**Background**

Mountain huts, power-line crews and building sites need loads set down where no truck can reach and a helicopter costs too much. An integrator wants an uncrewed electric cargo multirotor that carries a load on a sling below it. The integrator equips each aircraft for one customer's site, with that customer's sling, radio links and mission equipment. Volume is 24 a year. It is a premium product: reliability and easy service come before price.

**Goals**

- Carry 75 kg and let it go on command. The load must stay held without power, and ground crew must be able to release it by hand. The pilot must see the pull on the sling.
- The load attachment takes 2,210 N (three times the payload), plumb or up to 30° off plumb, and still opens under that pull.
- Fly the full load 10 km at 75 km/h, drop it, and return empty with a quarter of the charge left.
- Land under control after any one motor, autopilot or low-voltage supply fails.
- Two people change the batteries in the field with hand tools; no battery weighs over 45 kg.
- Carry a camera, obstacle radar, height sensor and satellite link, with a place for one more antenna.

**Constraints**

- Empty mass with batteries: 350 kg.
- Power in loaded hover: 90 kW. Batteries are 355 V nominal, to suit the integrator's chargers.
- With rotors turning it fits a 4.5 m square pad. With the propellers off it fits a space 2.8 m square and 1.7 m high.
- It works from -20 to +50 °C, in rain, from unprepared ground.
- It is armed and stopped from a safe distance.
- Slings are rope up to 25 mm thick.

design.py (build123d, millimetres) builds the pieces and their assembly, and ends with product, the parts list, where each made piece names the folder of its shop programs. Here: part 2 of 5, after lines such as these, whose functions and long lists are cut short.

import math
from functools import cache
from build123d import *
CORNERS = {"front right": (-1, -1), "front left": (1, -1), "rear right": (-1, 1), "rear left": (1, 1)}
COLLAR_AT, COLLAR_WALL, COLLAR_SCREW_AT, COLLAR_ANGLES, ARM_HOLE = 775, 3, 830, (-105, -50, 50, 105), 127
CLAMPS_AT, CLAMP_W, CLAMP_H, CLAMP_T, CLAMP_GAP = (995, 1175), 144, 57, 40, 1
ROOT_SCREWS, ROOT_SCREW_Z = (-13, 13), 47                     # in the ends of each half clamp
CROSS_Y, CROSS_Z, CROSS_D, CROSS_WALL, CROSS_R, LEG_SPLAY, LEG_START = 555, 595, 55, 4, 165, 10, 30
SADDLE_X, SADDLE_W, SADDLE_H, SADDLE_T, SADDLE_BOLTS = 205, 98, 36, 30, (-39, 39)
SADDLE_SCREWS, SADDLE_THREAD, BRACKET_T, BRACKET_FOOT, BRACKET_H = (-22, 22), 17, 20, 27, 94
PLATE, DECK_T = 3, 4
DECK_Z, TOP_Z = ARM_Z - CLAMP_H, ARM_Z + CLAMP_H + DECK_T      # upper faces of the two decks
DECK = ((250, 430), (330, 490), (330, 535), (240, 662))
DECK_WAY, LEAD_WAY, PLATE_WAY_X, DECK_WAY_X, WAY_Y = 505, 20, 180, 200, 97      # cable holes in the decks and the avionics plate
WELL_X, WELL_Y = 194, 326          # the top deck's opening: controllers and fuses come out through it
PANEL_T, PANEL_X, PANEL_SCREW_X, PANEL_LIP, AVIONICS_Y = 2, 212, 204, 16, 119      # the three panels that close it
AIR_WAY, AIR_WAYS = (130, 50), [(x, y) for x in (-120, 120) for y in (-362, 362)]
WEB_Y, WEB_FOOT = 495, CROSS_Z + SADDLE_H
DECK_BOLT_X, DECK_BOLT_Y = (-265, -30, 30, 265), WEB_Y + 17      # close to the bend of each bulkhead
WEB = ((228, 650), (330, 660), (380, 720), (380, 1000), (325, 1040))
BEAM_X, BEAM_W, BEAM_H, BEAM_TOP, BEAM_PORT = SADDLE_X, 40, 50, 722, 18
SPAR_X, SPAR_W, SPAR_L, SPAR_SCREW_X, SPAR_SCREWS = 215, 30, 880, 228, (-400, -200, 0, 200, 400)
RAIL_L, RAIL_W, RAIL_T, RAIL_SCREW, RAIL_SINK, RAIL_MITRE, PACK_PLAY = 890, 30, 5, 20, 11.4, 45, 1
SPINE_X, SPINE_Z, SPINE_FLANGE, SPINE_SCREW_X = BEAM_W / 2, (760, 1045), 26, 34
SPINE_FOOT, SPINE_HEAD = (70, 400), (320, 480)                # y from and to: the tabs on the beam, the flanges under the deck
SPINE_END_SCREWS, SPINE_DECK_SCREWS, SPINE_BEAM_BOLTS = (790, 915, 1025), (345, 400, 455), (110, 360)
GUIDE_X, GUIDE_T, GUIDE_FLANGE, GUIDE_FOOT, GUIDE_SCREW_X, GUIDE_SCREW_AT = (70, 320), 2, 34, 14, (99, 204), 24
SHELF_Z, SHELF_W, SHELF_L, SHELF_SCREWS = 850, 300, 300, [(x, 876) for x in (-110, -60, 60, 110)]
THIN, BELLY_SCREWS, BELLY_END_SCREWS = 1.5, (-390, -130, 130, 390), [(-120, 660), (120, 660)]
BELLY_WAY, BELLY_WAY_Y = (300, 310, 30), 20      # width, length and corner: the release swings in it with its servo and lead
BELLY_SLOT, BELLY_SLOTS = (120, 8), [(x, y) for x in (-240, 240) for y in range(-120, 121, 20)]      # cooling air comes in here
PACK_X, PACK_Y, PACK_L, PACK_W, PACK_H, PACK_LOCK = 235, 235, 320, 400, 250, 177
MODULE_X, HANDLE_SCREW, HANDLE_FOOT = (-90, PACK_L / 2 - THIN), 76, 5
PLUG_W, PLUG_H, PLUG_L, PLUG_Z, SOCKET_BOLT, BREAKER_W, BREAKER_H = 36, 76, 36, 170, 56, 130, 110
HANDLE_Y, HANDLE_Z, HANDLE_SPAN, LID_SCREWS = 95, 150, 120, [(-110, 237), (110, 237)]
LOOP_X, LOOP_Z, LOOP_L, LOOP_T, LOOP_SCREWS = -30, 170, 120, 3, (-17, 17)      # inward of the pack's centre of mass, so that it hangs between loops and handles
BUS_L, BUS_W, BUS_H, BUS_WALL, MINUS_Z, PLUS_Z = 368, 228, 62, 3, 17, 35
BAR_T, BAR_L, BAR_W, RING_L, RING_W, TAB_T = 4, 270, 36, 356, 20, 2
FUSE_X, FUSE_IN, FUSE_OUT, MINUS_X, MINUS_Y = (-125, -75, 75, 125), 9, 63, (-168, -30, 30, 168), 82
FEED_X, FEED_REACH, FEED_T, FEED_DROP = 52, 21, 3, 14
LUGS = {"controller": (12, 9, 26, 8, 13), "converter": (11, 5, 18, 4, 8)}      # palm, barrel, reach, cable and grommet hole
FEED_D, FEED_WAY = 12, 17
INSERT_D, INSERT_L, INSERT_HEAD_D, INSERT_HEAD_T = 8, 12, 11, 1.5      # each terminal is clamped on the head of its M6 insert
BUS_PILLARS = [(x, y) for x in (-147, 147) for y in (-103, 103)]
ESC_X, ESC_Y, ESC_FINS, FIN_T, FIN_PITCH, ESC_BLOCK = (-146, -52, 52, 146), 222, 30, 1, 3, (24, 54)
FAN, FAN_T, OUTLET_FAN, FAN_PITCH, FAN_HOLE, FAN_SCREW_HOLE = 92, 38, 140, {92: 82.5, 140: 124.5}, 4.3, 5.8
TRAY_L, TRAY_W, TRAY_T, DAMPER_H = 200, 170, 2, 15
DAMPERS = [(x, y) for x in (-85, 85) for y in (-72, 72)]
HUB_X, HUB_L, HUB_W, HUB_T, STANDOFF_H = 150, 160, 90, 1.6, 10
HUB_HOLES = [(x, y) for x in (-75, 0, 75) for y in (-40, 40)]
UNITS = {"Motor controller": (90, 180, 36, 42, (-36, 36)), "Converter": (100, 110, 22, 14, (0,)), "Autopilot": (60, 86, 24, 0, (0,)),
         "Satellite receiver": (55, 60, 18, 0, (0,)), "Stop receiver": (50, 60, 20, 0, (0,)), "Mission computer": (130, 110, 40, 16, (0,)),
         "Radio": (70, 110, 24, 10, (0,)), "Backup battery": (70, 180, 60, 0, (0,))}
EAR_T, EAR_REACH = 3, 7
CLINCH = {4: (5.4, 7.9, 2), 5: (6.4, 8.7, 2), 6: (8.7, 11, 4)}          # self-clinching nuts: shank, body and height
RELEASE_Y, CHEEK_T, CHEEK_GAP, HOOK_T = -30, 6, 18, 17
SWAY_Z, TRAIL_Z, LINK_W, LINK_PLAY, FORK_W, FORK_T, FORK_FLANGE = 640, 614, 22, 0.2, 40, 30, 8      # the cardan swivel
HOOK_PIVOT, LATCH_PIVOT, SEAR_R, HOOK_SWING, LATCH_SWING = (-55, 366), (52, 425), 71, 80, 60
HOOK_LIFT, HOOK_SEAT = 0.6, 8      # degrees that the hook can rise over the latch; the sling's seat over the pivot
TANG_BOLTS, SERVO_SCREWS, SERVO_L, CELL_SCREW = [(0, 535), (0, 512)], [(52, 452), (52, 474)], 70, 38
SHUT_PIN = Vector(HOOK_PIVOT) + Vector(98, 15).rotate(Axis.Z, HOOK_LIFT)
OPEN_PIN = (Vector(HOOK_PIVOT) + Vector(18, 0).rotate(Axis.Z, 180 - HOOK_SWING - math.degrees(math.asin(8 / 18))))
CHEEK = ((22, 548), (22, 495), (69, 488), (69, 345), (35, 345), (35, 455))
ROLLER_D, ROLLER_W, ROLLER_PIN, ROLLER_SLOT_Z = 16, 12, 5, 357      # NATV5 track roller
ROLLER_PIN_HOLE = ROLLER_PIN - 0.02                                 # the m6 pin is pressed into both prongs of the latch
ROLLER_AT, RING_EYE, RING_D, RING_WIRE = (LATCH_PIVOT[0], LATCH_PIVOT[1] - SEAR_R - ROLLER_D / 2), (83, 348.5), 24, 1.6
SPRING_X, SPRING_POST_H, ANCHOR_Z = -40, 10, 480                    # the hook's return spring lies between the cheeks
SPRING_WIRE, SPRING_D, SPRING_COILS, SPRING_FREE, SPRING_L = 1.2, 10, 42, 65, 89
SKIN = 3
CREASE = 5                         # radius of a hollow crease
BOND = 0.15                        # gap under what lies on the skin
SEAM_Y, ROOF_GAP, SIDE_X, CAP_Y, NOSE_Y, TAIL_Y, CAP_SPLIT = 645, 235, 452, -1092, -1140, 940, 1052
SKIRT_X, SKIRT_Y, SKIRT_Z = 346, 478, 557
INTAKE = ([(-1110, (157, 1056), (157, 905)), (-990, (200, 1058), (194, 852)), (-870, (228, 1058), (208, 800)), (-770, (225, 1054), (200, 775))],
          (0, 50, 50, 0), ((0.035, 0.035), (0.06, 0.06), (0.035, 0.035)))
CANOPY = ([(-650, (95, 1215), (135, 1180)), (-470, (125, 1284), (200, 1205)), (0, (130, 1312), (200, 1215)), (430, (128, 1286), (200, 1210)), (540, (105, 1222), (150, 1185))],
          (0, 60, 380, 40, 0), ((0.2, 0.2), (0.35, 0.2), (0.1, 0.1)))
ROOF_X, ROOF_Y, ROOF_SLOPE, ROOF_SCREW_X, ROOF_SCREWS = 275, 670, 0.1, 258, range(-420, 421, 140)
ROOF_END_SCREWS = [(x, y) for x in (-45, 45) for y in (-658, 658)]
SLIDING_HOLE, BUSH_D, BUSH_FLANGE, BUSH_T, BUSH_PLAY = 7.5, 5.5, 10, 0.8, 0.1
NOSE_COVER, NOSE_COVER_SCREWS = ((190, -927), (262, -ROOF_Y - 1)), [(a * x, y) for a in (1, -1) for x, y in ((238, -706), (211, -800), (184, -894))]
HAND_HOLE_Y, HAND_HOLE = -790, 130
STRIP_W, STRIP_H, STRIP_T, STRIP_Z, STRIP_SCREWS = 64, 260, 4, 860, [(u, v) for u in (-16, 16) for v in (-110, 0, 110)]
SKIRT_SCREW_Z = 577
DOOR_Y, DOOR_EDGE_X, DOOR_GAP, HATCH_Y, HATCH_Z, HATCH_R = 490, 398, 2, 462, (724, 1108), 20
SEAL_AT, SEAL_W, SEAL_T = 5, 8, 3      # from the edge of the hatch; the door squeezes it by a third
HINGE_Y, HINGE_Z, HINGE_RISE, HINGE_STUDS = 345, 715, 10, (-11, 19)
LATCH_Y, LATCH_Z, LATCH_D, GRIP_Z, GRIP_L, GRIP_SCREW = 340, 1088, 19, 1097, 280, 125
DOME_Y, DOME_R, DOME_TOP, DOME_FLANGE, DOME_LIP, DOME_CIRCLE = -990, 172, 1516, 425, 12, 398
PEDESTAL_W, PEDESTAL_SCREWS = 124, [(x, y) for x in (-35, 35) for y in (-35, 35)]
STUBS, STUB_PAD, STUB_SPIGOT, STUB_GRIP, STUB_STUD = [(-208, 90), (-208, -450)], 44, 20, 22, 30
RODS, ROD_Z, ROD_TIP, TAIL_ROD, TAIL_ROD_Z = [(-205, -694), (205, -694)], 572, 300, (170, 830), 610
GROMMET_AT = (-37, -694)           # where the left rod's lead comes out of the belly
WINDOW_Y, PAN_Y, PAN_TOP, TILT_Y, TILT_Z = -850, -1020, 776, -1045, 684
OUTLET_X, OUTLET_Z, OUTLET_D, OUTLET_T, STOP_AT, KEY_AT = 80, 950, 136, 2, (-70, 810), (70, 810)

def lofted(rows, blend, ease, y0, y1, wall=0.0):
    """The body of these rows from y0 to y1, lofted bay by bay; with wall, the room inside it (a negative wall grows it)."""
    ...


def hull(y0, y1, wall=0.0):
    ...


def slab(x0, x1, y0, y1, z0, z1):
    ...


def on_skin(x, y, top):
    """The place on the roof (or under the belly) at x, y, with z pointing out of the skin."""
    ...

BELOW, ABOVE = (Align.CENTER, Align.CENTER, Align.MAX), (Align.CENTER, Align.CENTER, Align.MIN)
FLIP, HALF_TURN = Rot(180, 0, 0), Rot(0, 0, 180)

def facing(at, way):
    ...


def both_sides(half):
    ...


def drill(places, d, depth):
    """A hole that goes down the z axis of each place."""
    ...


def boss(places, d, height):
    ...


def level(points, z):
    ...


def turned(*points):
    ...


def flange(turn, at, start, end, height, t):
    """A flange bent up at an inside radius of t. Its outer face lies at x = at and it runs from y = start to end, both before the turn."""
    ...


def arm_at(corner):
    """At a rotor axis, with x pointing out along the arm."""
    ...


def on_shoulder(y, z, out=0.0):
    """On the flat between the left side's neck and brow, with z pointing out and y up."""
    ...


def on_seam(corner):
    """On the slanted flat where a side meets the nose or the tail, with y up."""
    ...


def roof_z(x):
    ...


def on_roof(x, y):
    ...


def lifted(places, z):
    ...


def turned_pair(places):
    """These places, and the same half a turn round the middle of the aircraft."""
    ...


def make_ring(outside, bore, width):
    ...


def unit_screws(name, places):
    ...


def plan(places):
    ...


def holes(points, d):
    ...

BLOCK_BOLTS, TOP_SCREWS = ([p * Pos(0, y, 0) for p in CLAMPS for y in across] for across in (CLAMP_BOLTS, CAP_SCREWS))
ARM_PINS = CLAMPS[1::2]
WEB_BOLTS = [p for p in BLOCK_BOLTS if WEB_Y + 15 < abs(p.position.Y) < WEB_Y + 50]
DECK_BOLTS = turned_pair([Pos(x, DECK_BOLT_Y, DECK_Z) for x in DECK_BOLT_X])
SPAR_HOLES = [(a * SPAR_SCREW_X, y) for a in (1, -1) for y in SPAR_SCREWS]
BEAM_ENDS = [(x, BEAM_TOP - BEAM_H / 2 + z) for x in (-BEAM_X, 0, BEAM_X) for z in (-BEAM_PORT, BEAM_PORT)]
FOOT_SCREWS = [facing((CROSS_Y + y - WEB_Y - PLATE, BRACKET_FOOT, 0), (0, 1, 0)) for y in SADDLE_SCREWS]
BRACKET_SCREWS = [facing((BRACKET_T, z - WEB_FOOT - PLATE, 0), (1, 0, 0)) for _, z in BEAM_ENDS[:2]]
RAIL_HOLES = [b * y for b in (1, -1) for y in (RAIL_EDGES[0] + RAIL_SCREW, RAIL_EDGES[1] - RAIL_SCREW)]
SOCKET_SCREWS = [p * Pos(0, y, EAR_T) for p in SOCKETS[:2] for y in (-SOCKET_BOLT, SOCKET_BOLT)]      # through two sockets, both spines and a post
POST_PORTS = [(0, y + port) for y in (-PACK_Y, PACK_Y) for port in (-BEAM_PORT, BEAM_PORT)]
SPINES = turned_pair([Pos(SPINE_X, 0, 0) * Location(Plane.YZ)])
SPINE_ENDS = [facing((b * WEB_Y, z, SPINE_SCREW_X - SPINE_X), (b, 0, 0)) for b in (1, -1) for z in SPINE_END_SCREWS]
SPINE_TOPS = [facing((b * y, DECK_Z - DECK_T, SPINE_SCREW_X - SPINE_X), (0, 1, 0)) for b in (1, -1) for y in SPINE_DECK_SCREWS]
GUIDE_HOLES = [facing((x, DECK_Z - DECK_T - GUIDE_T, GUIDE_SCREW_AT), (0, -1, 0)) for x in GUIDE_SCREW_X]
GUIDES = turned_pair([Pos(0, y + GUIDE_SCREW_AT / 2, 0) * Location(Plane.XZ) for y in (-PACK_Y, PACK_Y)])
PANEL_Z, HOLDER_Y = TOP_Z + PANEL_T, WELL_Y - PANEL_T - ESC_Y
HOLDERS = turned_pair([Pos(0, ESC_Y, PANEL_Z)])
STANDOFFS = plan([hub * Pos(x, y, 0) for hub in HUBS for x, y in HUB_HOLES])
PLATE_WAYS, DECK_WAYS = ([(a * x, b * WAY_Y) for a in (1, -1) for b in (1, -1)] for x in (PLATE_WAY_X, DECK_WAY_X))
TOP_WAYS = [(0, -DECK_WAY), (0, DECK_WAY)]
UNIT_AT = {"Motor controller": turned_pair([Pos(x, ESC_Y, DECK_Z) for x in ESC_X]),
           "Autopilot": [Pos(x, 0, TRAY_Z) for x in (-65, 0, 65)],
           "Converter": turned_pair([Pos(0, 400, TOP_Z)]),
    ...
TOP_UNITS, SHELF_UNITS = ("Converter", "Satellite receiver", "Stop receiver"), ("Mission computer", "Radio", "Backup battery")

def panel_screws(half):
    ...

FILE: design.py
PANEL_SCREWS = [p * Pos(x, y, 0) for p in HOLDERS for x, y in panel_screws(HOLDER_Y)] + level(panel_screws(AVIONICS_Y), PANEL_Z)


def unit_holes(*names):
    return plan([p for name in names for p in unit_screws(name, UNIT_AT[name])])


def deck_outline():
    with BuildSketch() as deck:
        Polygon(*both_sides([(x, -y) for x, y in reversed(DECK)] + list(DECK)), align=None)
        fillet(deck.vertices(), 12)
        holes(SPAR_HOLES, 5.5)
    return deck.sketch


def make_main_deck():
    with BuildPart() as deck:
        with BuildSketch():
            add(deck_outline())
            RectangleRounded(BAR_L, 2 * MINUS_Y, 15, mode=Mode.SUBTRACT)
            with Locations(*plan(UNIT_AT["Motor controller"])):
                RectangleRounded(66, 150, 12, mode=Mode.SUBTRACT)
            with Locations(*AIR_WAYS):
                RectangleRounded(*AIR_WAY, 20, mode=Mode.SUBTRACT)
            holes(DECK_WAYS, LEAD_WAY)
            holes(plan(BLOCK_BOLTS + ARM_PINS), 8.5)
            holes(plan(DECK_BOLTS) + POST_PORTS, 6.6)
            holes(plan([spine * p for spine in SPINES for p in SPINE_TOPS]), 5.5)
            holes(plan([guide * p for guide in GUIDES for p in GUIDE_HOLES]), 5)
            holes(BUS_PILLARS, 4.5)
            holes(unit_holes("Motor controller"), 4)
        extrude(amount=DECK_T)
    return deck.part


def make_top_deck():
    with BuildPart() as deck:
        with BuildSketch():
            add(deck_outline())
            RectangleRounded(2 * WELL_X, 2 * WELL_Y, 6, mode=Mode.SUBTRACT)
            holes(TOP_WAYS, LEAD_WAY)
            holes(plan(TOP_SCREWS), 8.5)
            holes(plan(ARM_PINS), 16)
            holes(plan(BLOCK_BOLTS), 14)          # a key reaches the clamp bolts
            holes(unit_holes(*TOP_UNITS) + plan(PANEL_SCREWS), 4)
        extrude(amount=DECK_T)
    return deck.part


ROOT_SPAN = CLAMPS_AT[1] - CLAMPS_AT[0]
ROOT_HOLES = [(a * ROOT_SPAN / 2 + u, b * ROOT_SCREW_Z) for a in (1, -1) for b in (1, -1) for u in ROOT_SCREWS]


def make_root_web():
    """Two of these join an arm's clamps into a box, which hands the arm's moment to the decks."""
    with BuildPart() as web:
        with BuildSketch():
            RectangleRounded(ROOT_SPAN + CLAMP_T, 2 * CLAMP_H - 1, 4)
            holes(ROOT_HOLES, 6.2)
            holes([(-42, 0), (42, 0)], 56)
        extrude(amount=DECK_T)
    return web.part


def make_gear_bracket():
    """It leads a beam's end down to a saddle: x runs out from the bulkhead, y up from its flange."""
    reach = CROSS_Y + SADDLE_W / 2 - WEB_Y - PLATE
    with BuildPart() as bracket:
        with BuildSketch() as side:
            Polygon((PLATE, 0), (reach, 0), (reach, BRACKET_FOOT), (BRACKET_T, BRACKET_FOOT), (BRACKET_T, BRACKET_H), (0, BRACKET_H), (0, PLATE), align=None)
            fillet(side.vertices().sort_by_distance((BRACKET_T, BRACKET_FOOT, 0))[0], 10)
        extrude(amount=BRACKET_T / 2, both=True)
        drill(FOOT_SCREWS, 6.6, BRACKET_FOOT)
        drill(BRACKET_SCREWS, 6.6, BRACKET_T)
    return bracket.part


def make_bulkhead():
    """x across, y is the height over the ground, z points away from the middle of the aircraft."""
    low, high = WEB_FOOT + 2 * PLATE, DECK_Z - DECK_T - 2 * PLATE
    with BuildPart() as web:
        with BuildSketch():
            Polygon(*both_sides([(WEB[0][0], low), *WEB, (WEB[-1][0], high)]), align=None)
            holes([(-245, 930), (245, 930)], 170)
            holes([(x, y) for x in (-100, 100) for y in (775, 975)], 100)
            holes([(-240, 775), (240, 775)], 90)
            holes(BEAM_ENDS, 6.6)
            holes(both_sides([(SPINE_SCREW_X, z) for z in SPINE_END_SCREWS]) + SHELF_SCREWS, 5.5)
            holes(BELLY_END_SCREWS, 4.5)
        extrude(amount=PLATE)
        flange(90, DECK_Z - DECK_T, -WEB[-1][0], WEB[-1][0], 60, PLATE)
        flange(-90, -WEB_FOOT, -WEB[0][0], WEB[0][0], 140, PLATE)
        drill([facing((x, DECK_Z - DECK_T, y - WEB_Y), (0, 1, 0)) for x, y in plan(WEB_BOLTS) if y > 0], 9, PLATE)
        drill([facing((x, DECK_Z - DECK_T, DECK_BOLT_Y - WEB_Y), (0, 1, 0)) for x in DECK_BOLT_X], 6.6, PLATE)
        drill([facing((x, WEB_FOOT, CROSS_Y - WEB_Y + y), (0, -1, 0)) for x in (-SADDLE_X, SADDLE_X) for y in SADDLE_SCREWS], 6.6, PLATE)
    return web.part


def beam_section():
    """A box with a screw boss in its top and its bottom wall."""
    with BuildSketch() as section:
        Rectangle(BEAM_W, BEAM_H)
        w, h = BEAM_W / 2 - 3, BEAM_H / 2 - 3
        Polygon(*both_sides([(6, 10 - h), (6, -h), (w, -h), (w, h), (6, h), (6, h - 10)]), align=None, mode=Mode.SUBTRACT)
    return section.sketch


BEAM_END_HOLES = [facing((0, b * WEB_Y, z), (0, b, 0)) for b in (1, -1) for z in (-BEAM_PORT, BEAM_PORT)]
BEAM_RAIL_HOLES = [Pos(0, y, BEAM_H / 2) for y in RAIL_HOLES]
BEAM_CELL_HOLES = [Pos(0, RELEASE_Y + y, -BEAM_H / 2) * FLIP for y in (-CELL_SCREW, CELL_SCREW)]
BEAM_POST_HOLES = level(POST_PORTS, BEAM_H / 2)
BEAM_CROSS_HOLES = [facing((BEAM_W / 2, b * y, 0), (1, 0, 0)) for b in (1, -1) for y in SPINE_BEAM_BOLTS]
POST_H = DECK_Z - DECK_T - BEAM_TOP
POST_END_HOLES = [p for y in (-BEAM_PORT, BEAM_PORT) for p in (Pos(0, y, POST_H), Pos(0, y, 0) * FLIP)]
POST_CROSS_HOLES = [facing((BEAM_W / 2, 0, RAIL_T + PLUG_Z + z), (1, 0, 0)) for z in (-SOCKET_BOLT, SOCKET_BOLT)]


def make_beam():
    with BuildPart() as beam:
        extrude(Plane.XZ * beam_section(), WEB_Y, both=True)
        drill(BEAM_END_HOLES, 6, 20)
        drill(BEAM_END_HOLES, 5, 23)
        drill(BEAM_RAIL_HOLES, 5, BEAM_H / 2)
        drill(BEAM_CELL_HOLES, 6, BEAM_H / 2)
        drill(BEAM_POST_HOLES, 6.6, BEAM_H)
        drill(BEAM_CROSS_HOLES, 5.5, BEAM_W)
    return beam.part


def make_post():
    """It stands between the middle beam and the deck, behind two pack sockets."""
    with BuildPart() as post:
        extrude(beam_section(), POST_H)
        drill(POST_END_HOLES, 6, 22)
        drill(POST_END_HOLES, 5, 25)
        drill(POST_CROSS_HOLES, 5.5, BEAM_W)
    return post.part


def spar_section():
    x0, x1, z0, z1 = SPAR_X, SPAR_X + SPAR_W, DECK_Z, TOP_Z - DECK_T
    with BuildSketch() as section:
        Polygon((x0, z0), (x1, z0), (x1, z1), (x0, z1), (x0, z1 - 6), (x1 - 3, z1 - 6), (x1 - 3, z0 + 6), (x0, z0 + 6), align=None)
    return section.sketch


def make_spar():
    with BuildPart() as spar:
        extrude(Plane.XZ * spar_section(), SPAR_L / 2, both=True)
        drill([Pos(SPAR_SCREW_X, y, TOP_Z) for y in SPAR_SCREWS], 5, 3 * CLAMP_H)
    return spar.part


def roof_rail_section():
    x0, x1, x2 = SPAR_X, SPAR_X + SPAR_W, ROOF_SCREW_X + 14
    under = SKIN * math.hypot(1, ROOF_SLOPE)
    with BuildSketch() as section:
        Polygon((x0, TOP_Z), (x1 + 3, TOP_Z), (x1 + 3, roof_z(x1 + 3) - under - 4), (x2, roof_z(x2) - under - 4), (x2, roof_z(x2) - under),
                (x1, roof_z(x1) - under), (x1, TOP_Z + 3), (x0, TOP_Z + 3), align=None)
    return section.sketch


def make_roof_rail():
    with BuildPart() as rail:
        extrude(Plane.XZ * roof_rail_section(), SPAR_L / 2, both=True)
        drill([Pos(SPAR_SCREW_X, y, TOP_Z + 3) for y in SPAR_SCREWS], 5.5, 3)
        drill([on_roof(ROOF_SCREW_X, y) for y in ROOF_SCREWS], 4, 10)
    return rail.part


RAIL_SEATS = [Pos(x, RAIL_SCREW, RAIL_T) for x in (-BEAM_X, 0, BEAM_X)]
RAIL_LOCKS = [Pos(a * (PACK_X + PACK_LOCK), RAIL_SCREW, RAIL_T) for a in (1, -1)]


def make_battery_rail():
    with BuildPart() as rail:
        with BuildSketch(Plane.YZ):
            Polygon((0, 0), (RAIL_W, 0), (RAIL_W, RAIL_T), (RAIL_T, RAIL_T), (RAIL_T, RAIL_W), (0, RAIL_W), align=None)
        extrude(amount=RAIL_L / 2, both=True)
        with BuildSketch():          # mitred ends lead a pack in
            Trapezoid(RAIL_L, RAIL_W, RAIL_MITRE, align=(Align.CENTER, Align.MIN))
        extrude(amount=RAIL_W, mode=Mode.INTERSECT)
        with Locations(*RAIL_SEATS):
            CounterSinkHole(2.75, RAIL_SINK / 2, counter_sink_angle=90)
        drill(RAIL_LOCKS, CLINCH[6][0], RAIL_T)
    return rail.part


def make_spine():
    """One of two shear webs that tie deck, bulkheads, posts and middle beam together: x runs fore and aft, y is the height."""
    (z0, z1), t, top, foot = SPINE_Z, THIN, DECK_Z - DECK_T, BEAM_TOP - BEAM_H + 8
    (f0, f1), (h0, h1), end = SPINE_FOOT, SPINE_HEAD, WEB_Y - 2 * THIN
    with BuildPart() as spine:
        with BuildSketch():
            Polygon(*both_sides([(f0, z0), (f0, foot), (f1, foot), (f1, z0), (end, z0), (end, z1), (h1, z1), (h1, top - 2 * t), (h0, top - 2 * t), (h0, z1)]), align=None)
            holes([(x, (z0 + z1) / 2) for x in (-360, -105, 105, 360)], 110)
            holes([(p.position.Y, p.position.Z) for p in SOCKET_SCREWS] + [(p.position.Y, BEAM_TOP - BEAM_H / 2) for p in BEAM_CROSS_HOLES], 5.5)
        extrude(amount=t)
        flange(0, WEB_Y, z0, z1, SPINE_FLANGE, t)
        flange(180, WEB_Y, -z1, -z0, SPINE_FLANGE, t)
        flange(90, top, h0, h1, SPINE_FLANGE, t)
        flange(90, top, -h1, -h0, SPINE_FLANGE, t)
        drill(SPINE_ENDS + SPINE_TOPS, CLINCH[5][0], t)
    return spine.part


def make_pack_guide():
    """A channel under the deck. It holds a pack down in flight, and level while it is drawn out: y is the height."""
    (x0, x1), t, top, foot = GUIDE_X, GUIDE_T, DECK_Z - DECK_T, BEAM_TOP + RAIL_T + PACK_H + PACK_PLAY
    with BuildPart() as guide:
        add(slab(x0, x1, foot + 2 * t, top - 2 * t, 0, t))
        flange(90, top, -x1, -x0, GUIDE_FLANGE, t)
        flange(-90, -foot, x0, x1, GUIDE_FOOT, t)
        drill(GUIDE_HOLES, 5.5, t)
    return guide.part


def make_nose_shelf():
    t, y1 = TRAY_T, -WEB_Y - PLATE
    with BuildPart() as shelf:
        with BuildSketch():
            with Locations((0, y1 - 2 * t)):
                Rectangle(SHELF_W - 4 * t, SHELF_L, align=(Align.CENTER, Align.MAX))
            holes(unit_holes(*SHELF_UNITS), CLINCH[4][0])
        extrude(amount=t)
        flange(0, SHELF_W / 2, y1 - 2 * t - SHELF_L, y1 - 4 * t, 25, t)
        flange(180, SHELF_W / 2, 4 * t - y1, SHELF_L + 2 * t - y1, 25, t)
        flange(90, y1, 4 * t - SHELF_W / 2, SHELF_W / 2 - 4 * t, 42, t)
        drill([facing((x, y1, z - SHELF_Z + t), (0, 1, 0)) for x, z in SHELF_SCREWS], CLINCH[5][0], t)
    return shelf.part


def make_belly_plate():
    x1, y1, t = SKIRT_X - SKIN, SKIRT_Y - 30, THIN
    with BuildPart() as belly:
        with BuildSketch():
            Polygon(*both_sides([(x, b * y) for b in (-1, 1) for x, y in
                                 ((ROOF_GAP - 6, WEB_Y - 2 * t), (ROOF_GAP - 6, SKIRT_Y), (x1 - 22, SKIRT_Y - 8), (x1 - 2 * t, y1 + 3))[::-b]]), align=None)
            with Locations((0, BELLY_WAY_Y)):
                RectangleRounded(*BELLY_WAY, mode=Mode.SUBTRACT)
            with Locations(*BELLY_SLOTS):
                SlotOverall(*BELLY_SLOT, mode=Mode.SUBTRACT)
        extrude(amount=t)
        for turn in (0, 180):
            flange(turn, x1, -y1, y1, 32, t)
            flange(turn + 90, WEB_Y, 9 - ROOF_GAP, ROOF_GAP - 9, 112, t)
        drill(turned_pair([facing((x1, y, SKIRT_SCREW_Z - SKIRT_Z), (1, 0, 0)) for y in BELLY_SCREWS]
                          + [facing((x, WEB_Y, z - SKIRT_Z), (0, 1, 0)) for x, z in BELLY_END_SCREWS]), 3.2, t)
    return belly.part


def make_avionics_tray():
    with BuildPart() as tray:
        with BuildSketch():
            RectangleRounded(TRAY_L, TRAY_W, 10)
            holes(DAMPERS, 4.5)
            holes(unit_holes("Autopilot"), CLINCH[4][0])
        extrude(amount=TRAY_T)
    return tray.part


def deck_panel(half, *openings):
    """A panel over the top deck's opening, drawn on its back, with holes of (places, diameter). Its two lips hang into the opening."""
    with BuildSketch() as blank:
        Rectangle(2 * PANEL_X, 2 * (half - 2 * PANEL_T))
        for places, d in ((panel_screws(half), 4.5), *openings):
            holes(places, d)
    extrude(blank.sketch, PANEL_T)
    for turn in (90, -90):
        flange(turn, half, 7 - WELL_X, WELL_X - 7, PANEL_LIP, PANEL_T)


def make_avionics_plate():
    with BuildPart() as plate:
        deck_panel(AVIONICS_Y, (PLATE_WAYS, LEAD_WAY), (STANDOFFS, 4.2), (DAMPERS, CLINCH[4][0]))
    return plate.part


def fan_holes(size):
    """The four holes of a standard square fan, on its face."""
    return [Pos(a * FAN_PITCH[size] / 2, b * FAN_PITCH[size] / 2, 0) for a in (1, -1) for b in (1, -1)]


def make_fan_holder():
    """Four fans hang under it, each on the fins of a controller, and draw the air up through them."""
    with BuildPart() as holder:
        deck_panel(HOLDER_Y, ([(x, 0) for x in ESC_X], FAN - 4), (plan([Pos(x, 0, 0) * p for x in ESC_X for p in fan_holes(FAN)]), FAN_SCREW_HOLE))
    return holder.part


# ---------------------------------------------------------------- battery packs: +x points to the door
LID_HOLES = [facing((x, b * (PACK_W / 2 + THIN), z), (0, b, 0)) for b in (1, -1) for x, z in LID_SCREWS]
HANDLE_FEET = [facing((MODULE_X[1], y, HANDLE_Z), (1, 0, 0)) for y in (-HANDLE_SCREW, HANDLE_SCREW)]
HANDLES = [Pos(0, y, 0) for y in (-HANDLE_Y, HANDLE_Y)]
HANDLE_HOLES = [handle * p for handle in HANDLES for p in HANDLE_FEET]
LOOPS = [turn * Pos(x, -PACK_W / 2, LOOP_Z) * Location(Plane.XZ) for x, turn in ((LOOP_X, Location()), (-LOOP_X, HALF_TURN))]      # y up, z out of the pack's side
LOOP_HOLES = [loop * Pos(x, 0, 0) for loop in LOOPS for x in LOOP_SCREWS]
BREAKER_HOLES = [facing((-PACK_L / 2, y, PLUG_Z), (-1, 0, 0)) for y in (-50, 50)]
PACK_LOCKS = [(PACK_LOCK, y - PACK_Y) for y in RAIL_HOLES[:2]]
LID = Pos(0, 0, PACK_H) * FLIP


def make_battery_case():
    x0, t = PACK_L / 2 - 3, THIN
    with BuildPart() as case:
        with BuildSketch():
            with Locations((-x0, 0)):
                Rectangle(x0 + PACK_LOCK + 12, PACK_W - 4 * t, align=(Align.MIN, Align.CENTER))
            holes(PACK_LOCKS, 6.6)
        extrude(amount=t)
        for turn in (90, -90):
            flange(turn, PACK_W / 2, -x0, x0, PACK_H - 2 * t, t)
        drill(LID_HOLES, 3.2, 2 * t)
        drill(LOOP_HOLES, CLINCH[5][0], t)
    return case.part


def make_battery_lid():
    """Drawn on its back."""
    x0, y0, t = PACK_L / 2 - 2 * THIN, PACK_W / 2 - THIN, THIN
    with BuildPart() as lid:
        Box(2 * x0, 2 * y0, t, align=ABOVE)
        for turn in (0, 180):
            flange(turn + 90, PACK_W / 2 + t, 2 - x0, x0 - 2, 24, t)
            flange(turn, PACK_L / 2, 2 - y0, y0 - 2, PACK_H - 2, t)
        drill([LID * p for p in LID_HOLES], 4.5, t)
        drill([LID * p for p in lifted(HANDLE_HOLES, t + 1)], 6.6, t + 2)
        drill([LID * p for p in lifted(BREAKER_HOLES, 1)], 5.5, t + 2)
        with Locations(LID * Pos(-PACK_L / 2, 0, PLUG_Z)):
            Box(10, PLUG_W + 1, PLUG_H + 1, mode=Mode.SUBTRACT)
    return lid.part


def make_cell_module():
    """24 cartridges of four pouch cells between end plates, with the monitor boards on top. The handles are screwed to blind threads in the outer end plate."""
    x0, x1 = MODULE_X
    with BuildPart() as module:
        with Locations(((x0 + x1) / 2, 0, THIN)):
            Box(x1 - x0, 372, 215, align=ABOVE)
        with Locations(((x0 + x1) / 2, 0, 215)), GridLocations(0, 15, 1, 25):
            Box(x1 - x0, 1.5, 12, mode=Mode.SUBTRACT)
        drill(HANDLE_HOLES, 6, 16)
        with Locations((30, 0, 208)):
            Box(70, 340, 22, align=ABOVE)
    return module.part


def make_pack_breaker():
    """Contactor, precharge, fuse, shunt and insulation monitor in one housing, with the pack's plug."""
    with BuildPart() as breaker:
        with Locations((THIN - PACK_L / 2, 0, PLUG_Z)):
            Box(MODULE_X[0] + PACK_L / 2 - THIN - 0.5, BREAKER_W, BREAKER_H, align=(Align.MIN, Align.CENTER, Align.CENTER))
            Box(PLUG_L, PLUG_W, PLUG_H, align=(Align.MAX, Align.CENTER, Align.CENTER))
        chamfer(breaker.faces().sort_by(Axis.X)[0].edges(), 2)
        drill(BREAKER_HOLES, 5, 14)
    return breaker.part


def make_pack_handle():
    with BuildPart() as handle:
        with BuildLine() as path:
            FilletPolyline(*[(PACK_L / 2 + x, y, HANDLE_Z) for y, x in both_sides([(HANDLE_SPAN / 2, 0), (HANDLE_SPAN / 2, 32)])], radius=14)
        with BuildSketch(Plane(path.line @ 0, z_dir=path.line % 0)):
            Circle(5)
        sweep()
        with BuildSketch(Plane.YZ.offset(PACK_L / 2)):
            with Locations(*[(b * (HANDLE_SPAN / 2 + HANDLE_SCREW) / 2, HANDLE_Z) for b in (1, -1)]):
                SlotCenterToCenter(HANDLE_SCREW - HANDLE_SPAN / 2, 18)
        extrude(amount=HANDLE_FOOT)
        drill(lifted(HANDLE_FEET, THIN + HANDLE_FOOT), 6.6, HANDLE_FOOT)
    return handle.part


def make_carry_loop():
    """Sewn webbing on a steel plate. It hangs flat down a pack's side until a hand lifts it."""
    with BuildPart() as loop:
        add(slab(-24, 24, -9, 9, 0, LOOP_T))
        add(slab(-12, 12, 9 - LOOP_L, -8, 0, LOOP_T + 1))
        drill(level([(x, 0) for x in LOOP_SCREWS], LOOP_T), 5.5, LOOP_T)
    return loop.part


def make_pack_socket():
    """Its funnel and contacts float 2 each way in the housing; they are drawn in one with it"""
    floor, depth = PACK_X - PACK_L / 2 + THIN - PLUG_L - SPINE_X - THIN - 1, 25
    with BuildPart() as socket:
        Box(PLUG_W + 12, 2 * SOCKET_BOLT + 20, EAR_T, align=ABOVE)
        Box(PLUG_W + 12, PLUG_H + 12, floor + depth, align=ABOVE)
        with Locations((0, 0, floor)):
            Box(PLUG_W + 0.4, PLUG_H + 0.4, depth, align=ABOVE, mode=Mode.SUBTRACT)
        chamfer(socket.faces().sort_by(Axis.Z)[-1].inner_wires()[0].edges(), 3)
        drill(level([(0, -SOCKET_BOLT), (0, SOCKET_BOLT)], EAR_T), 5.5, EAR_T)
    return socket.part


# ---------------------------------------------------------------- power and avionics; z in the bus box counts from the deck
def bus_row(across, y, z):
    """Terminals in the rear half of the box and their like in the front half, with y pointing out."""
    return turned_pair([Pos(x, y, z) for x in across])


PLUS_TOP, MINUS_TOP = PLUS_Z + BAR_T, MINUS_Z + BAR_T
PLUS_TAPS, FUSE_TAPS, MINUS_TAPS = bus_row((*FUSE_X, 0), FUSE_IN, PLUS_Z), bus_row((*FUSE_X, 0), FUSE_OUT, PLUS_TOP), bus_row((*MINUS_X, 0), MINUS_Y, MINUS_Z)
PLUS_FEEDS, MINUS_FEEDS = bus_row((-FEED_X, FEED_X), FUSE_IN, PLUS_Z), bus_row((-FEED_X, FEED_X), MINUS_Y, MINUS_Z)
BUS_INSERTS = PLUS_TAPS + FUSE_TAPS + MINUS_TAPS + PLUS_FEEDS + MINUS_FEEDS
FEED_LUGS = lifted(PLUS_FEEDS + [p * HALF_TURN for p in MINUS_FEEDS], BAR_T)
FEED_WAYS = level(plan([p * Pos(0, FEED_REACH, 0) for p in FEED_LUGS]), 0)
LUG_AT = {kind: bus_row(plus, FUSE_OUT, PLUS_TOP + TAB_T) + bus_row(minus, MINUS_Y, MINUS_TOP) for kind, plus, minus in (("controller", FUSE_X, MINUS_X), ("converter", [0], [0]))}
# On the outside of the wall, in line with each lug; z points in.
WALL_WAYS = {kind: [p * facing((0, BUS_W / 2 - abs(p.position.Y), LUGS[kind][1] / 2), (0, -1, 0)) for p in places] for kind, places in LUG_AT.items()}
PILLAR_ENDS = level(BUS_PILLARS, BUS_H) + [p * FLIP for p in level(BUS_PILLARS, 0)]


def make_bus_base():
    """A closed box: each terminal stands on a post of its own, and the screws into the frame end in blind pillars."""
    with BuildPart() as base:
        with BuildSketch():
            RectangleRounded(BUS_L, BUS_W, 8)
        extrude(amount=BUS_H)
        with BuildSketch(Plane.XY.offset(BUS_WALL)):
            RectangleRounded(BUS_L - 2 * BUS_WALL, BUS_W - 2 * BUS_WALL, 8 - BUS_WALL)
        extrude(amount=BUS_H, mode=Mode.SUBTRACT)
        for taps in (PLUS_TAPS + PLUS_FEEDS, FUSE_TAPS, MINUS_TAPS + MINUS_FEEDS):
            boss(level(plan(taps), 0), 16, taps[0].position.Z - INSERT_HEAD_T)
        boss(level(BUS_PILLARS, 0), 18, BUS_H)
        drill(BUS_INSERTS, INSERT_D, INSERT_L + 2)
        drill(PILLAR_ENDS, 5, 11)
        drill(lifted(FEED_WAYS, BUS_WALL), FEED_WAY, BUS_WALL)
        for kind, ways in WALL_WAYS.items():
            drill(lifted(ways, BUS_WALL), LUGS[kind][4], BUS_WALL)
    return base.part


def make_bus_lid():
    """Its rim hangs over the walls and sheds water; ribs keep it flat."""
    with BuildPart() as lid:
        with BuildSketch(Plane.XY.offset(BUS_H + BUS_WALL)):
            RectangleRounded(BUS_L + 5, BUS_W + 5, 10.5)
        extrude(amount=-BUS_WALL - 5)
        with BuildSketch(Plane.XY.offset(BUS_H)):
            RectangleRounded(BUS_L + 1, BUS_W + 1, 8.5)
        extrude(amount=-5, mode=Mode.SUBTRACT)
        with Locations((0, 0, BUS_H + BUS_WALL)):
            with GridLocations(0, 70, 1, 3):
                Box(BUS_L - 40, 2.5, 7, align=ABOVE)
            with GridLocations(80, 0, 4, 1):
                Box(2.5, BUS_W - 20, 7, align=ABOVE)
        drill(level(BUS_PILLARS, BUS_H + BUS_WALL), 4.8, BUS_WALL)
    return lid.part


def make_plus_bar():
    with BuildPart() as bar:
        with BuildSketch():
            RectangleRounded(BAR_L, BAR_W, 4)
            holes(plan(PLUS_TAPS + PLUS_FEEDS), 6.4)
        extrude(amount=BAR_T)
    return bar.part


def make_minus_bar():
    with BuildPart() as bar:
        with BuildSketch():
            RectangleRounded(RING_L, 2 * MINUS_Y + RING_W, 4)
            RectangleRounded(RING_L - 2 * RING_W, 2 * MINUS_Y - RING_W, 8, mode=Mode.SUBTRACT)
            holes(plan(MINUS_TAPS + MINUS_FEEDS), 6.4)
        extrude(amount=BAR_T)
    return bar.part


def make_lug(kind):
    palm, barrel, reach = LUGS[kind][:3]
    with BuildPart() as lug:
        add(slab(-palm / 2, palm / 2, -7, 12, 0, TAB_T))
        boss([facing((0, 9, barrel / 2), (0, 1, 0))], barrel - 0.2, reach - 9)
        drill([Pos(0, 0, TAB_T)], 6.4, TAB_T)
    return lug.part


def make_feed_lug():
    """Bent down at a right angle."""
    with BuildPart() as lug:
        add(slab(-7.5, 7.5, -7, FEED_REACH, 0, FEED_T))
        boss([Pos(0, FEED_REACH, -FEED_DROP)], FEED_D + 1, FEED_DROP + FEED_T)
        drill([Pos(0, 0, FEED_T)], 6.4, FEED_T)
    return lug.part


def make_fuse():
    span = FUSE_OUT - FUSE_IN
    with BuildPart() as fuse:
        Box(14, span + 14, TAB_T, align=ABOVE)
        with Locations((0, 0, 9)):
            Cylinder(8.5, 34, rotation=(90, 0, 0))
        drill(level([(0, -span / 2), (0, span / 2)], TAB_T), 6.4, TAB_T)
    return fuse.part


def make_unit(name):
    """A boxed unit with an ear at each end, fins on top and its plugs at +y."""
    width, length, height, fins, across = UNITS[name]
    with BuildPart() as unit:
        with BuildSketch():
            RectangleRounded(width, length, 4)
        extrude(amount=height)
        Box(width - 10, length + 4 * EAR_REACH - 4, EAR_T, align=ABOVE)
        if fins:
            with Locations((0, 0, height)), GridLocations(10, 0, int(width // 10), 1):
                Box(2.5, length - 50, fins, align=ABOVE)
        with Locations((0, length / 2 - 11, height)):
            Box(width - 24, 12, 6, align=ABOVE)
        drill(unit_screws(name, [Location()]), 4.5, EAR_T)
    return unit.part


def make_controller():
    """Its terminals and plugs stand in a block at -y, the phases leave at +y. With its fan the sink gives 9 W/K."""
    width, length, height, fins, _ = UNITS["Motor controller"]
    with BuildPart() as controller:
        with BuildSketch():
            RectangleRounded(width, length, 4)
        extrude(amount=height)
        Box(width - 10, length + 4 * EAR_REACH - 4, EAR_T, align=ABOVE)
        with Locations((0, 0, height)), GridLocations(FIN_PITCH, 0, ESC_FINS, 1):
            Box(FIN_T, FAN, fins, align=ABOVE)
        add(slab(4 - width / 2, width / 2 - 4, -length / 2, ESC_BLOCK[0] - length / 2, height, ESC_BLOCK[1]))
        drill(unit_screws("Motor controller", [Location()]), 4.5, EAR_T)
    return controller.part


def make_fan(size):
    with BuildPart() as fan:
        with Locations((0, 0, -FAN_T / 2)):
            Box(size, size, FAN_T)
            Cylinder(size / 2 - 2, FAN_T, mode=Mode.SUBTRACT)
            Cylinder(size / 5, FAN_T - 2)
            with PolarLocations(size / 3 - 2.5, 7):
                Box(size / 3, 1.5, 30, rotation=(40, 0, 0))
        drill(fan_holes(size), FAN_HOLE, FAN_T)
    return fan.part


def make_hub_board():
    with BuildPart() as board:
        with BuildSketch():
            Rectangle(HUB_L, HUB_W)
            holes(HUB_HOLES, 3.2)
        extrude(amount=HUB_T)
    return board.part


def make_damper():
    """Four carry the 0.7 kg tray at 12 Hz, well under the 30 Hz of a rotor's turn in hover."""
    with BuildPart() as damper:
        Cylinder(7.5, DAMPER_H, align=ABOVE)
        boss([Pos(0, 0, -6)], 4, 6)
        drill([Pos(0, 0, DAMPER_H)], 4, 6)
    return damper.part


# ---------------------------------------------------------------- load release
def make_release_cheek():
    with BuildPart() as cheek:
        with BuildSketch() as fork:
            Polygon(*both_sides(CHEEK), align=None)
            fillet(fork.vertices(), 8)
            holes([HOOK_PIVOT], 10)
            holes([LATCH_PIVOT], 10.1)
            holes([SHUT_PIN, OPEN_PIN, (SPRING_X, ANCHOR_Z)], 6)
            holes(TANG_BOLTS, 8.5)
            holes(SERVO_SCREWS, 4.5)
        extrude(amount=CHEEK_T)
    return cheek.part


def sear(radius, x):
    return x, LATCH_PIVOT[1] - math.sqrt(radius ** 2 - (x - LATCH_PIVOT[0]) ** 2)


SPRING_POST = Location(Plane((SPRING_X, HOOK_PIVOT[1] + 12, HOOK_T / 2), x_dir=(1, 0, 0), z_dir=(0, 1, 0)))


def make_load_hook():
    """The tip's underside is an arc about the latch's pivot and lies on the latch's roller: letting go takes under 2 N m at three times the payload."""
    x, z = HOOK_PIVOT
    with BuildPart() as hook:
        with BuildSketch() as side:
            with BuildLine():
                ThreePointArc(*[sear(SEAR_R - 0.03, u) for u in (46, 52, 58)])
                Polyline(sear(SEAR_R - 0.03, 58), (58, z + 12), (15, z + 12))
                ThreePointArc((15, z + 12), (0, z + HOOK_SEAT), (-15, z + 12))
                Polyline((-15, z + 12), (x, z + 12), (x, z - 10), (36, z - 10), sear(SEAR_R - 0.03, 46))
            make_face()
            with Locations(HOOK_PIVOT):
                Circle(12)
                Rectangle(22, 10, align=(Align.MAX, Align.CENTER))
            fillet(side.vertices().filter_by(lambda v: abs((Vector(v) - Vector(x, z)).length - 12) < 0.01 and v.Y < z + 6 and (abs(abs(v.Y - z) - 5) < 0.01 or abs(v.Y - z + 10) < 0.01)), 2.5)
            holes([HOOK_PIVOT], 10.05)
        extrude(amount=HOOK_T)
        drill([SPRING_POST], 4, 9)
        drill([SPRING_POST], 3.3, 11)
    return hook.part


def make_release_latch():
    """Its forked toe carries the roller, and its heel the ring that opens it by hand."""
    (x, z), toe = LATCH_PIVOT, ROLLER_AT[1]
    with BuildPart() as latch:
        with BuildSketch() as side:
            Polygon((x - 6.5, toe + 6.5), (x - 6.5, toe - 6.5), (73, toe - 6.5), (88, toe - 3), (88, toe + 8), (73, toe + 10), (73, z - 24),
                    (x + 11, z + 11), (x - 11, z + 11), (x - 11, z - 10), (62, z - 28), (62, toe + 6.5), align=None)
            fillet(side.vertices().filter_by(lambda v: v.Y < z - 30), 3.5)
            fillet(side.vertices().filter_by(lambda v: v.Y > z - 30), 7)
            add(Pos(x, z) * servo_shaft(0.05), mode=Mode.SUBTRACT)
            holes([ROLLER_AT], ROLLER_PIN_HOLE)
            holes([RING_EYE], 4)
        extrude(amount=HOOK_T)
        add(slab(0, 100, 300, ROLLER_SLOT_Z, (HOOK_T - ROLLER_W) / 2 - 0.2, (HOOK_T + ROLLER_W) / 2 + 0.2), mode=Mode.SUBTRACT)
    return latch.part


def make_pull_ring():
    with BuildPart() as ring:
        Torus(RING_D / 2, RING_WIRE / 2, rotation=(0, 90, 0))
    return ring.part


def make_spring_post():
    """A stud with an eye for a spring's hook."""
    with BuildPart() as post:
        turned((0, -7), (2, -7), (2, 0), (3.5, 0), (3.5, 3), (0, 3))
        add(slab(-3, 3, -1, 1, 3, SPRING_POST_H))
        drill([facing((0, 1, SPRING_POST_H - 3), (0, 1, 0))], 2.5, 2)
    return post.part


def make_hook_spring():
    """It shuts the empty hook with 15 N; a sling of 2 kg pulls the hook open. Its two eyes are left out"""
    return make_ring(SPRING_D, SPRING_D - 2 * SPRING_WIRE, SPRING_L)


def servo_shaft(play):
    """A 10 mm shaft with a flat."""
    with BuildSketch() as shaft:
        Circle(5 + play / 2)
        with Locations((0, 3.5 + play / 2)):
            Rectangle(12, 5, align=(Align.CENTER, Align.MIN), mode=Mode.SUBTRACT)
        fillet(shaft.vertices().filter_by(lambda v: v.Y > 3), 2.1)
    return shaft.sketch


def make_servo_case():
    with BuildPart() as case:
        with BuildSketch():
            with Locations((LATCH_PIVOT[0], LATCH_PIVOT[1] + 22)):
                RectangleRounded(33, 74, 4)
        extrude(amount=-SERVO_L)
        drill(level([LATCH_PIVOT], 0), 10.05, 10)
        drill(level([LATCH_PIVOT], -4), 20.1, 6)
        drill(level(SERVO_SCREWS, 0), 4, 9)
    return case.part

def make_servo_output():
    with BuildPart() as output:
        extrude(Pos(*LATCH_PIVOT, -10) * servo_shaft(0), 10 + CHEEK_GAP + 2 * CHEEK_T)
        boss(level([LATCH_PIVOT], -10), 20, 6)
    return output.part


FORK_SCREWS = [facing((x, BEAM_TOP - BEAM_H - FORK_FLANGE, 0), (0, -1, 0)) for x in (-CELL_SCREW, CELL_SCREW)]
FORK_PIN = facing((-FORK_W / 2, SWAY_Z, 0), (-1, 0, 0))
LINK_HOLES = [facing((0, LINK_W / 2, SWAY_Z), (0, 1, 0)), facing((LINK_W / 2, 0, TRAIL_Z), (1, 0, 0))]


def make_swivel_fork():
    """x runs fore and aft, y is the height."""
    top, inner, outer, foot = BEAM_TOP - BEAM_H, LINK_W / 2 + LINK_PLAY, FORK_W / 2, SWAY_Z - 12
    under, end = top - FORK_FLANGE, CELL_SCREW + 10
    with BuildPart() as fork:
        with BuildSketch() as side:
            Polygon(*both_sides([(inner, under), (inner, foot), (outer, foot), (outer, under), (end, under), (end, top)]), align=None)
            fillet(side.vertices().filter_by(lambda v: abs(v.Y - under) < 0.01 and abs(v.X) < CELL_SCREW), 6.5)
        extrude(amount=FORK_T / 2, both=True)
        drill(FORK_SCREWS, 6.6, FORK_FLANGE)
        drill([FORK_PIN], 10, FORK_W)
    return fork.part


def make_swivel_link():
    """Its two crossed pins let the release follow the sling each way, so that the load cell is only pulled."""
    with BuildPart() as link:
        add(slab(-LINK_W / 2, LINK_W / 2, -LINK_W / 2, LINK_W / 2, TRAIL_Z - LINK_W / 2, SWAY_Z + LINK_W / 2))
        drill(LINK_HOLES, 10.05, LINK_W)
    return link.part


def make_load_cell():
    """With a clevis above and a tang below."""
    floor, root = TRAIL_Z - 17, CHEEK[0][1] + 7
    with BuildPart() as cell:
        with BuildSketch(Plane.YZ):
            with Locations((0, TRAIL_Z - LINK_W / 2)):
                SlotCenterToCenter(LINK_W, LINK_W, rotation=90)
        extrude(amount=FORK_W / 2, both=True)
        add(slab(-LINK_W / 2 - LINK_PLAY, LINK_W / 2 + LINK_PLAY, -LINK_W, LINK_W, floor, SWAY_Z), mode=Mode.SUBTRACT)
        boss([Pos(0, 0, root)], FORK_W + 6, floor - root)
        add(slab(-18, 18, -CHEEK_GAP / 2, CHEEK_GAP / 2, 499, root))
        drill([facing((FORK_W / 2, 0, TRAIL_Z), (1, 0, 0))], 10, FORK_W)
        drill([facing((x, CHEEK_GAP / 2, z), (0, 1, 0)) for x, z in TANG_BOLTS], 8.5, CHEEK_GAP)
    return cell.part


# ---------------------------------------------------------------- formed shells
ARM_HOLES = {c: arm_at(c) * facing((-COLLAR_AT, 0, 0), (1, 0, 0)) for c in CORNERS.values()}
ARM_HOLE_DEPTH = 260
DOME = Pos(0, DOME_Y, 0)
NOSE_ROOF_SCREWS = [on_skin(x, DOME_Y + y, True) * Pos(0, 0, -SKIN - 0.05) * FLIP for x, y in PEDESTAL_SCREWS]
END_SCREWS = [on_skin(x, y, True) * Pos(0, 0, SKIN + BOND) for x, y in ROOF_END_SCREWS]
COVER_SCREWS = [on_skin(x, y, True) * Pos(0, 0, SKIN + BOND) for x, y in NOSE_COVER_SCREWS]
CHIN_SCREWS = [on_skin(0, WINDOW_Y + y, False) for y in (-52, 52)]
HINGES = [Pos(SIDE_X, y, HINGE_Z) * Location(Plane.YZ) for y in (-HINGE_Y, HINGE_Y)]
LATCHES = [on_shoulder(y, LATCH_Z, DOOR_GAP + SKIN) for y in (-LATCH_Y, LATCH_Y)]
GRIP = on_shoulder(0, GRIP_Z, DOOR_GAP + SKIN)
GROMMET = on_skin(*GROMMET_AT, False)
TAIL_FITTINGS = [facing((x, TAIL_Y, z), (0, 1, 0)) for x, z in ((OUTLET_X, OUTLET_Z), (-OUTLET_X, OUTLET_Z), STOP_AT, KEY_AT)]


def seam_screws(corner, on_side):
    """The screws of one seam strip that go through the side shell, or those that go through the nose or tail."""
    return [p for p in (on_seam(corner) * Pos(u, v, 0) for u, v in STRIP_SCREWS) if (abs(p.position.Y) < SEAM_Y) == on_side]


def up_into(x, y):
    """A plumb hole through the belly."""
    return Pos(x, y, on_skin(x, y, False).position.Z - 25) * FLIP


def end_holes(b):
    """Place, diameter and depth of the holes that nose (b = -1) and tail (b = 1) have alike."""
    return ([(ARM_HOLES[a, b], ARM_HOLE, ARM_HOLE_DEPTH) for a in (1, -1)] + [(p, 4.5, 8) for a in (1, -1) for p in lifted(seam_screws((a, b), False), 2)]
            + [(p, 5, 10) for p in END_SCREWS if p.position.Y * b > 0])


NOSE_HOLES = (end_holes(-1) + [(p, 4.5, 8) for p in lifted(NOSE_ROOF_SCREWS, 2)] + [(Pos(0, DOME_Y, 1210), 20, 40)]
              + [(up_into(0, PAN_Y), 60, 55), (up_into(0, WINDOW_Y), 50, 50)] + [(up_into(*at), 12, 45) for at in RODS] + [(GROMMET * Pos(0, 0, 2), 10, 8)]
              + [(p, 5, 8) for p in lifted(CHIN_SCREWS, 2)] + [(p, 5, 10) for p in COVER_SCREWS] + [(Pos(0, HAND_HOLE_Y, 1235), HAND_HOLE, 45)])
COVER_HOLES = [(p, 4.5, 8) for p in lifted(COVER_SCREWS, 2)]
OUTLET_SCREWS = [outlet * p for outlet in TAIL_FITTINGS[:2] for p in fan_holes(OUTLET_FAN)]
TAIL_HOLES = (end_holes(1) + [(p, d, 8) for p, d in zip(lifted(TAIL_FITTINGS, 2), (OUTLET_D, OUTLET_D, 22.5, 22.5))]
              + [(p, FAN_SCREW_HOLE, 8) for p in lifted(OUTLET_SCREWS, 2)] + [(up_into(*TAIL_ROD), 12, 45)])
ROOF_HOLES = ([(on_roof(a * ROOF_SCREW_X, y) * Pos(0, 0, 6), SLIDING_HOLE, 10) for a in (1, -1) for y in ROOF_SCREWS] + [(p, 4.5, 8) for p in lifted(END_SCREWS, 2)]
              + [(Pos(x, y, roof_z(x) + 8), STUB_SPIGOT + 0.5, 14) for x, y in STUBS])


def side_holes(a):
    turn = Location() if a > 0 else HALF_TURN
    return ([(ARM_HOLES[a, b], ARM_HOLE, ARM_HOLE_DEPTH) for b in (1, -1)] + [(p, 4.5, 8) for b in (1, -1) for p in lifted(seam_screws((a, b), True), 2)]
            + [(on_roof(a * ROOF_SCREW_X, y) * Pos(0, 0, 2), SLIDING_HOLE, 8) for y in ROOF_SCREWS]
            + [(turn * facing((SKIRT_X + 2, y, SKIRT_SCREW_Z), (1, 0, 0)), SLIDING_HOLE, 8) for y in BELLY_SCREWS]
            + [(turn * p * Pos(0, HINGE_STUDS[0], 2), 5.5, 8) for p in HINGES])


def door_holes(a):
    turn = Location() if a > 0 else HALF_TURN
    return ([(turn * p * Pos(0, HINGE_STUDS[1], DOOR_GAP + SKIN + 2), 5.5, 8) for p in HINGES] + [(turn * p, LATCH_D + 0.5, 8) for p in lifted(LATCHES, 2)]
            + [(turn * GRIP * Pos(x, 0, 2), 4.5, 8) for x in (-GRIP_SCREW, GRIP_SCREW)])


def pierce(listed):
    add([place * Solid.make_cylinder(d / 2, depth, Plane((0, 0, -depth))) for place, d, depth in listed], mode=Mode.SUBTRACT)


def half_space(a, x, y, z):
    return slab(*sorted((a * x, a * 600)), -y, y, z, 1400)


@cache
def nose_body(wall, past):
    with BuildPart() as nose:
        add(hull(CAP_Y - past, -SEAM_Y + past, wall))
        add(lofted(*INTAKE, CAP_Y - past + 2, INTAKE[0][-1][0], wall))
        fillet(nose.edges(Select.NEW).filter_by(lambda edge: edge.center().Y > CAP_Y - past + 2.5), CREASE + wall)
    return nose.part


def make_nose_shell():
    with BuildPart() as nose:
        add(nose_body(0, 6))
        add(nose_body(SKIN, 14), mode=Mode.SUBTRACT)
        add(slab(-600, 600, CAP_Y + BOND, -SEAM_Y - 0.3, 500, 1400), mode=Mode.INTERSECT)
        pierce(NOSE_HOLES)
    return nose.part


def tail_body(wall, past):
    with BuildPart() as tail:
        add(hull(SEAM_Y - past, TAIL_Y - wall, wall))
        fillet(tail.faces().sort_by(Axis.Y)[-1].edges(), 12 - wall)
    return tail.part


def make_tail_shell():
    with BuildPart() as tail:
        add(tail_body(0, 6))
        add(tail_body(SKIN, 14), mode=Mode.SUBTRACT)
        add(slab(-600, 600, SEAM_Y + 0.3, TAIL_Y + 10, 500, 1400), mode=Mode.INTERSECT)
        pierce(TAIL_HOLES)
    return tail.part


@cache
def middle_body(wall, past):
    """The hull between the seams, with the skirt that hangs between the cross tubes."""
    with BuildPart() as middle:
        with BuildSketch(Plane.XY.offset(SKIRT_Z - past)) as skirt:
            x, y = SKIRT_X - wall, SKIRT_Y - wall
            Polygon(*both_sides([(200, -y - 14), (x, -y), (x, y), (200, y + 14)]), align=None)
            fillet(skirt.vertices().filter_by(lambda v: abs(v.X) > 300), 25 - wall)
        extrude(amount=125 + past)
        add(hull(-SEAM_Y - past, SEAM_Y + past, wall))
        fillet(middle.edges(Select.NEW), 2 * CREASE + wall)
    return middle.part


def hatch():
    with BuildSketch() as opening:
        with Locations((0, sum(HATCH_Z) / 2)):
            RectangleRounded(2 * HATCH_Y, HATCH_Z[1] - HATCH_Z[0], HATCH_R)
    return opening.sketch


@cache
def middle_skin():
    with BuildPart() as skin:
        add(middle_body(0, 6))
        add(middle_body(SKIN, 14), mode=Mode.SUBTRACT)
    return skin.part


def make_side_shell(a):
    """The left (a = 1) or right (a = -1) side."""
    with BuildPart() as side:
        add(middle_skin())
        add(half_space(a, ROOF_GAP, SEAM_Y, SKIRT_Z), mode=Mode.INTERSECT)
        extrude(Plane.YZ.offset(a * SIDE_X) * hatch(), 50, both=True, mode=Mode.SUBTRACT)
        pierce(side_holes(a))
    return side.part


def make_door(a):
    with BuildPart() as door:
        add(hull(-DOOR_Y - 6, DOOR_Y + 6, -DOOR_GAP - SKIN))
        add(hull(-DOOR_Y - 14, DOOR_Y + 14, -DOOR_GAP), mode=Mode.SUBTRACT)
        add(half_space(a, DOOR_EDGE_X, DOOR_Y, HINGE_Z + 6), mode=Mode.INTERSECT)
        pierce(door_holes(a))
    return door.part


def make_door_seal(a):
    """Over the hatch and down both its sides; the sill stays open, and drains."""
    with BuildSketch() as band:
        with Locations((0, sum(HATCH_Z) / 2 - HATCH_R)):
            for grow, mode in ((SEAL_AT + SEAL_W, Mode.ADD), (SEAL_AT, Mode.SUBTRACT)):
                RectangleRounded(2 * (HATCH_Y + grow), HATCH_Z[1] - HATCH_Z[0] + 2 * (HATCH_R + grow), HATCH_R + grow, mode=mode)
    with BuildPart() as seal:
        extrude(Plane.YZ.offset(a * SIDE_X) * band.sketch, 50, both=True)
        add(half_space(a, 0, DOOR_Y, HATCH_Z[0] + HATCH_R), mode=Mode.INTERSECT)
        add(hull(-DOOR_Y - 6, DOOR_Y + 6, -SEAL_T), mode=Mode.INTERSECT)
        add(hull(-DOOR_Y - 14, DOOR_Y + 14), mode=Mode.SUBTRACT)
    return seal.part


@cache
def roof_body(wall, past):
    with BuildPart() as roof:
        add(hull(-ROOF_Y - past, ROOF_Y + past, wall - SKIN - BOND))
        add(lofted(*CANOPY, CANOPY[0][0][0], CANOPY[0][-1][0], wall))
    return roof.part
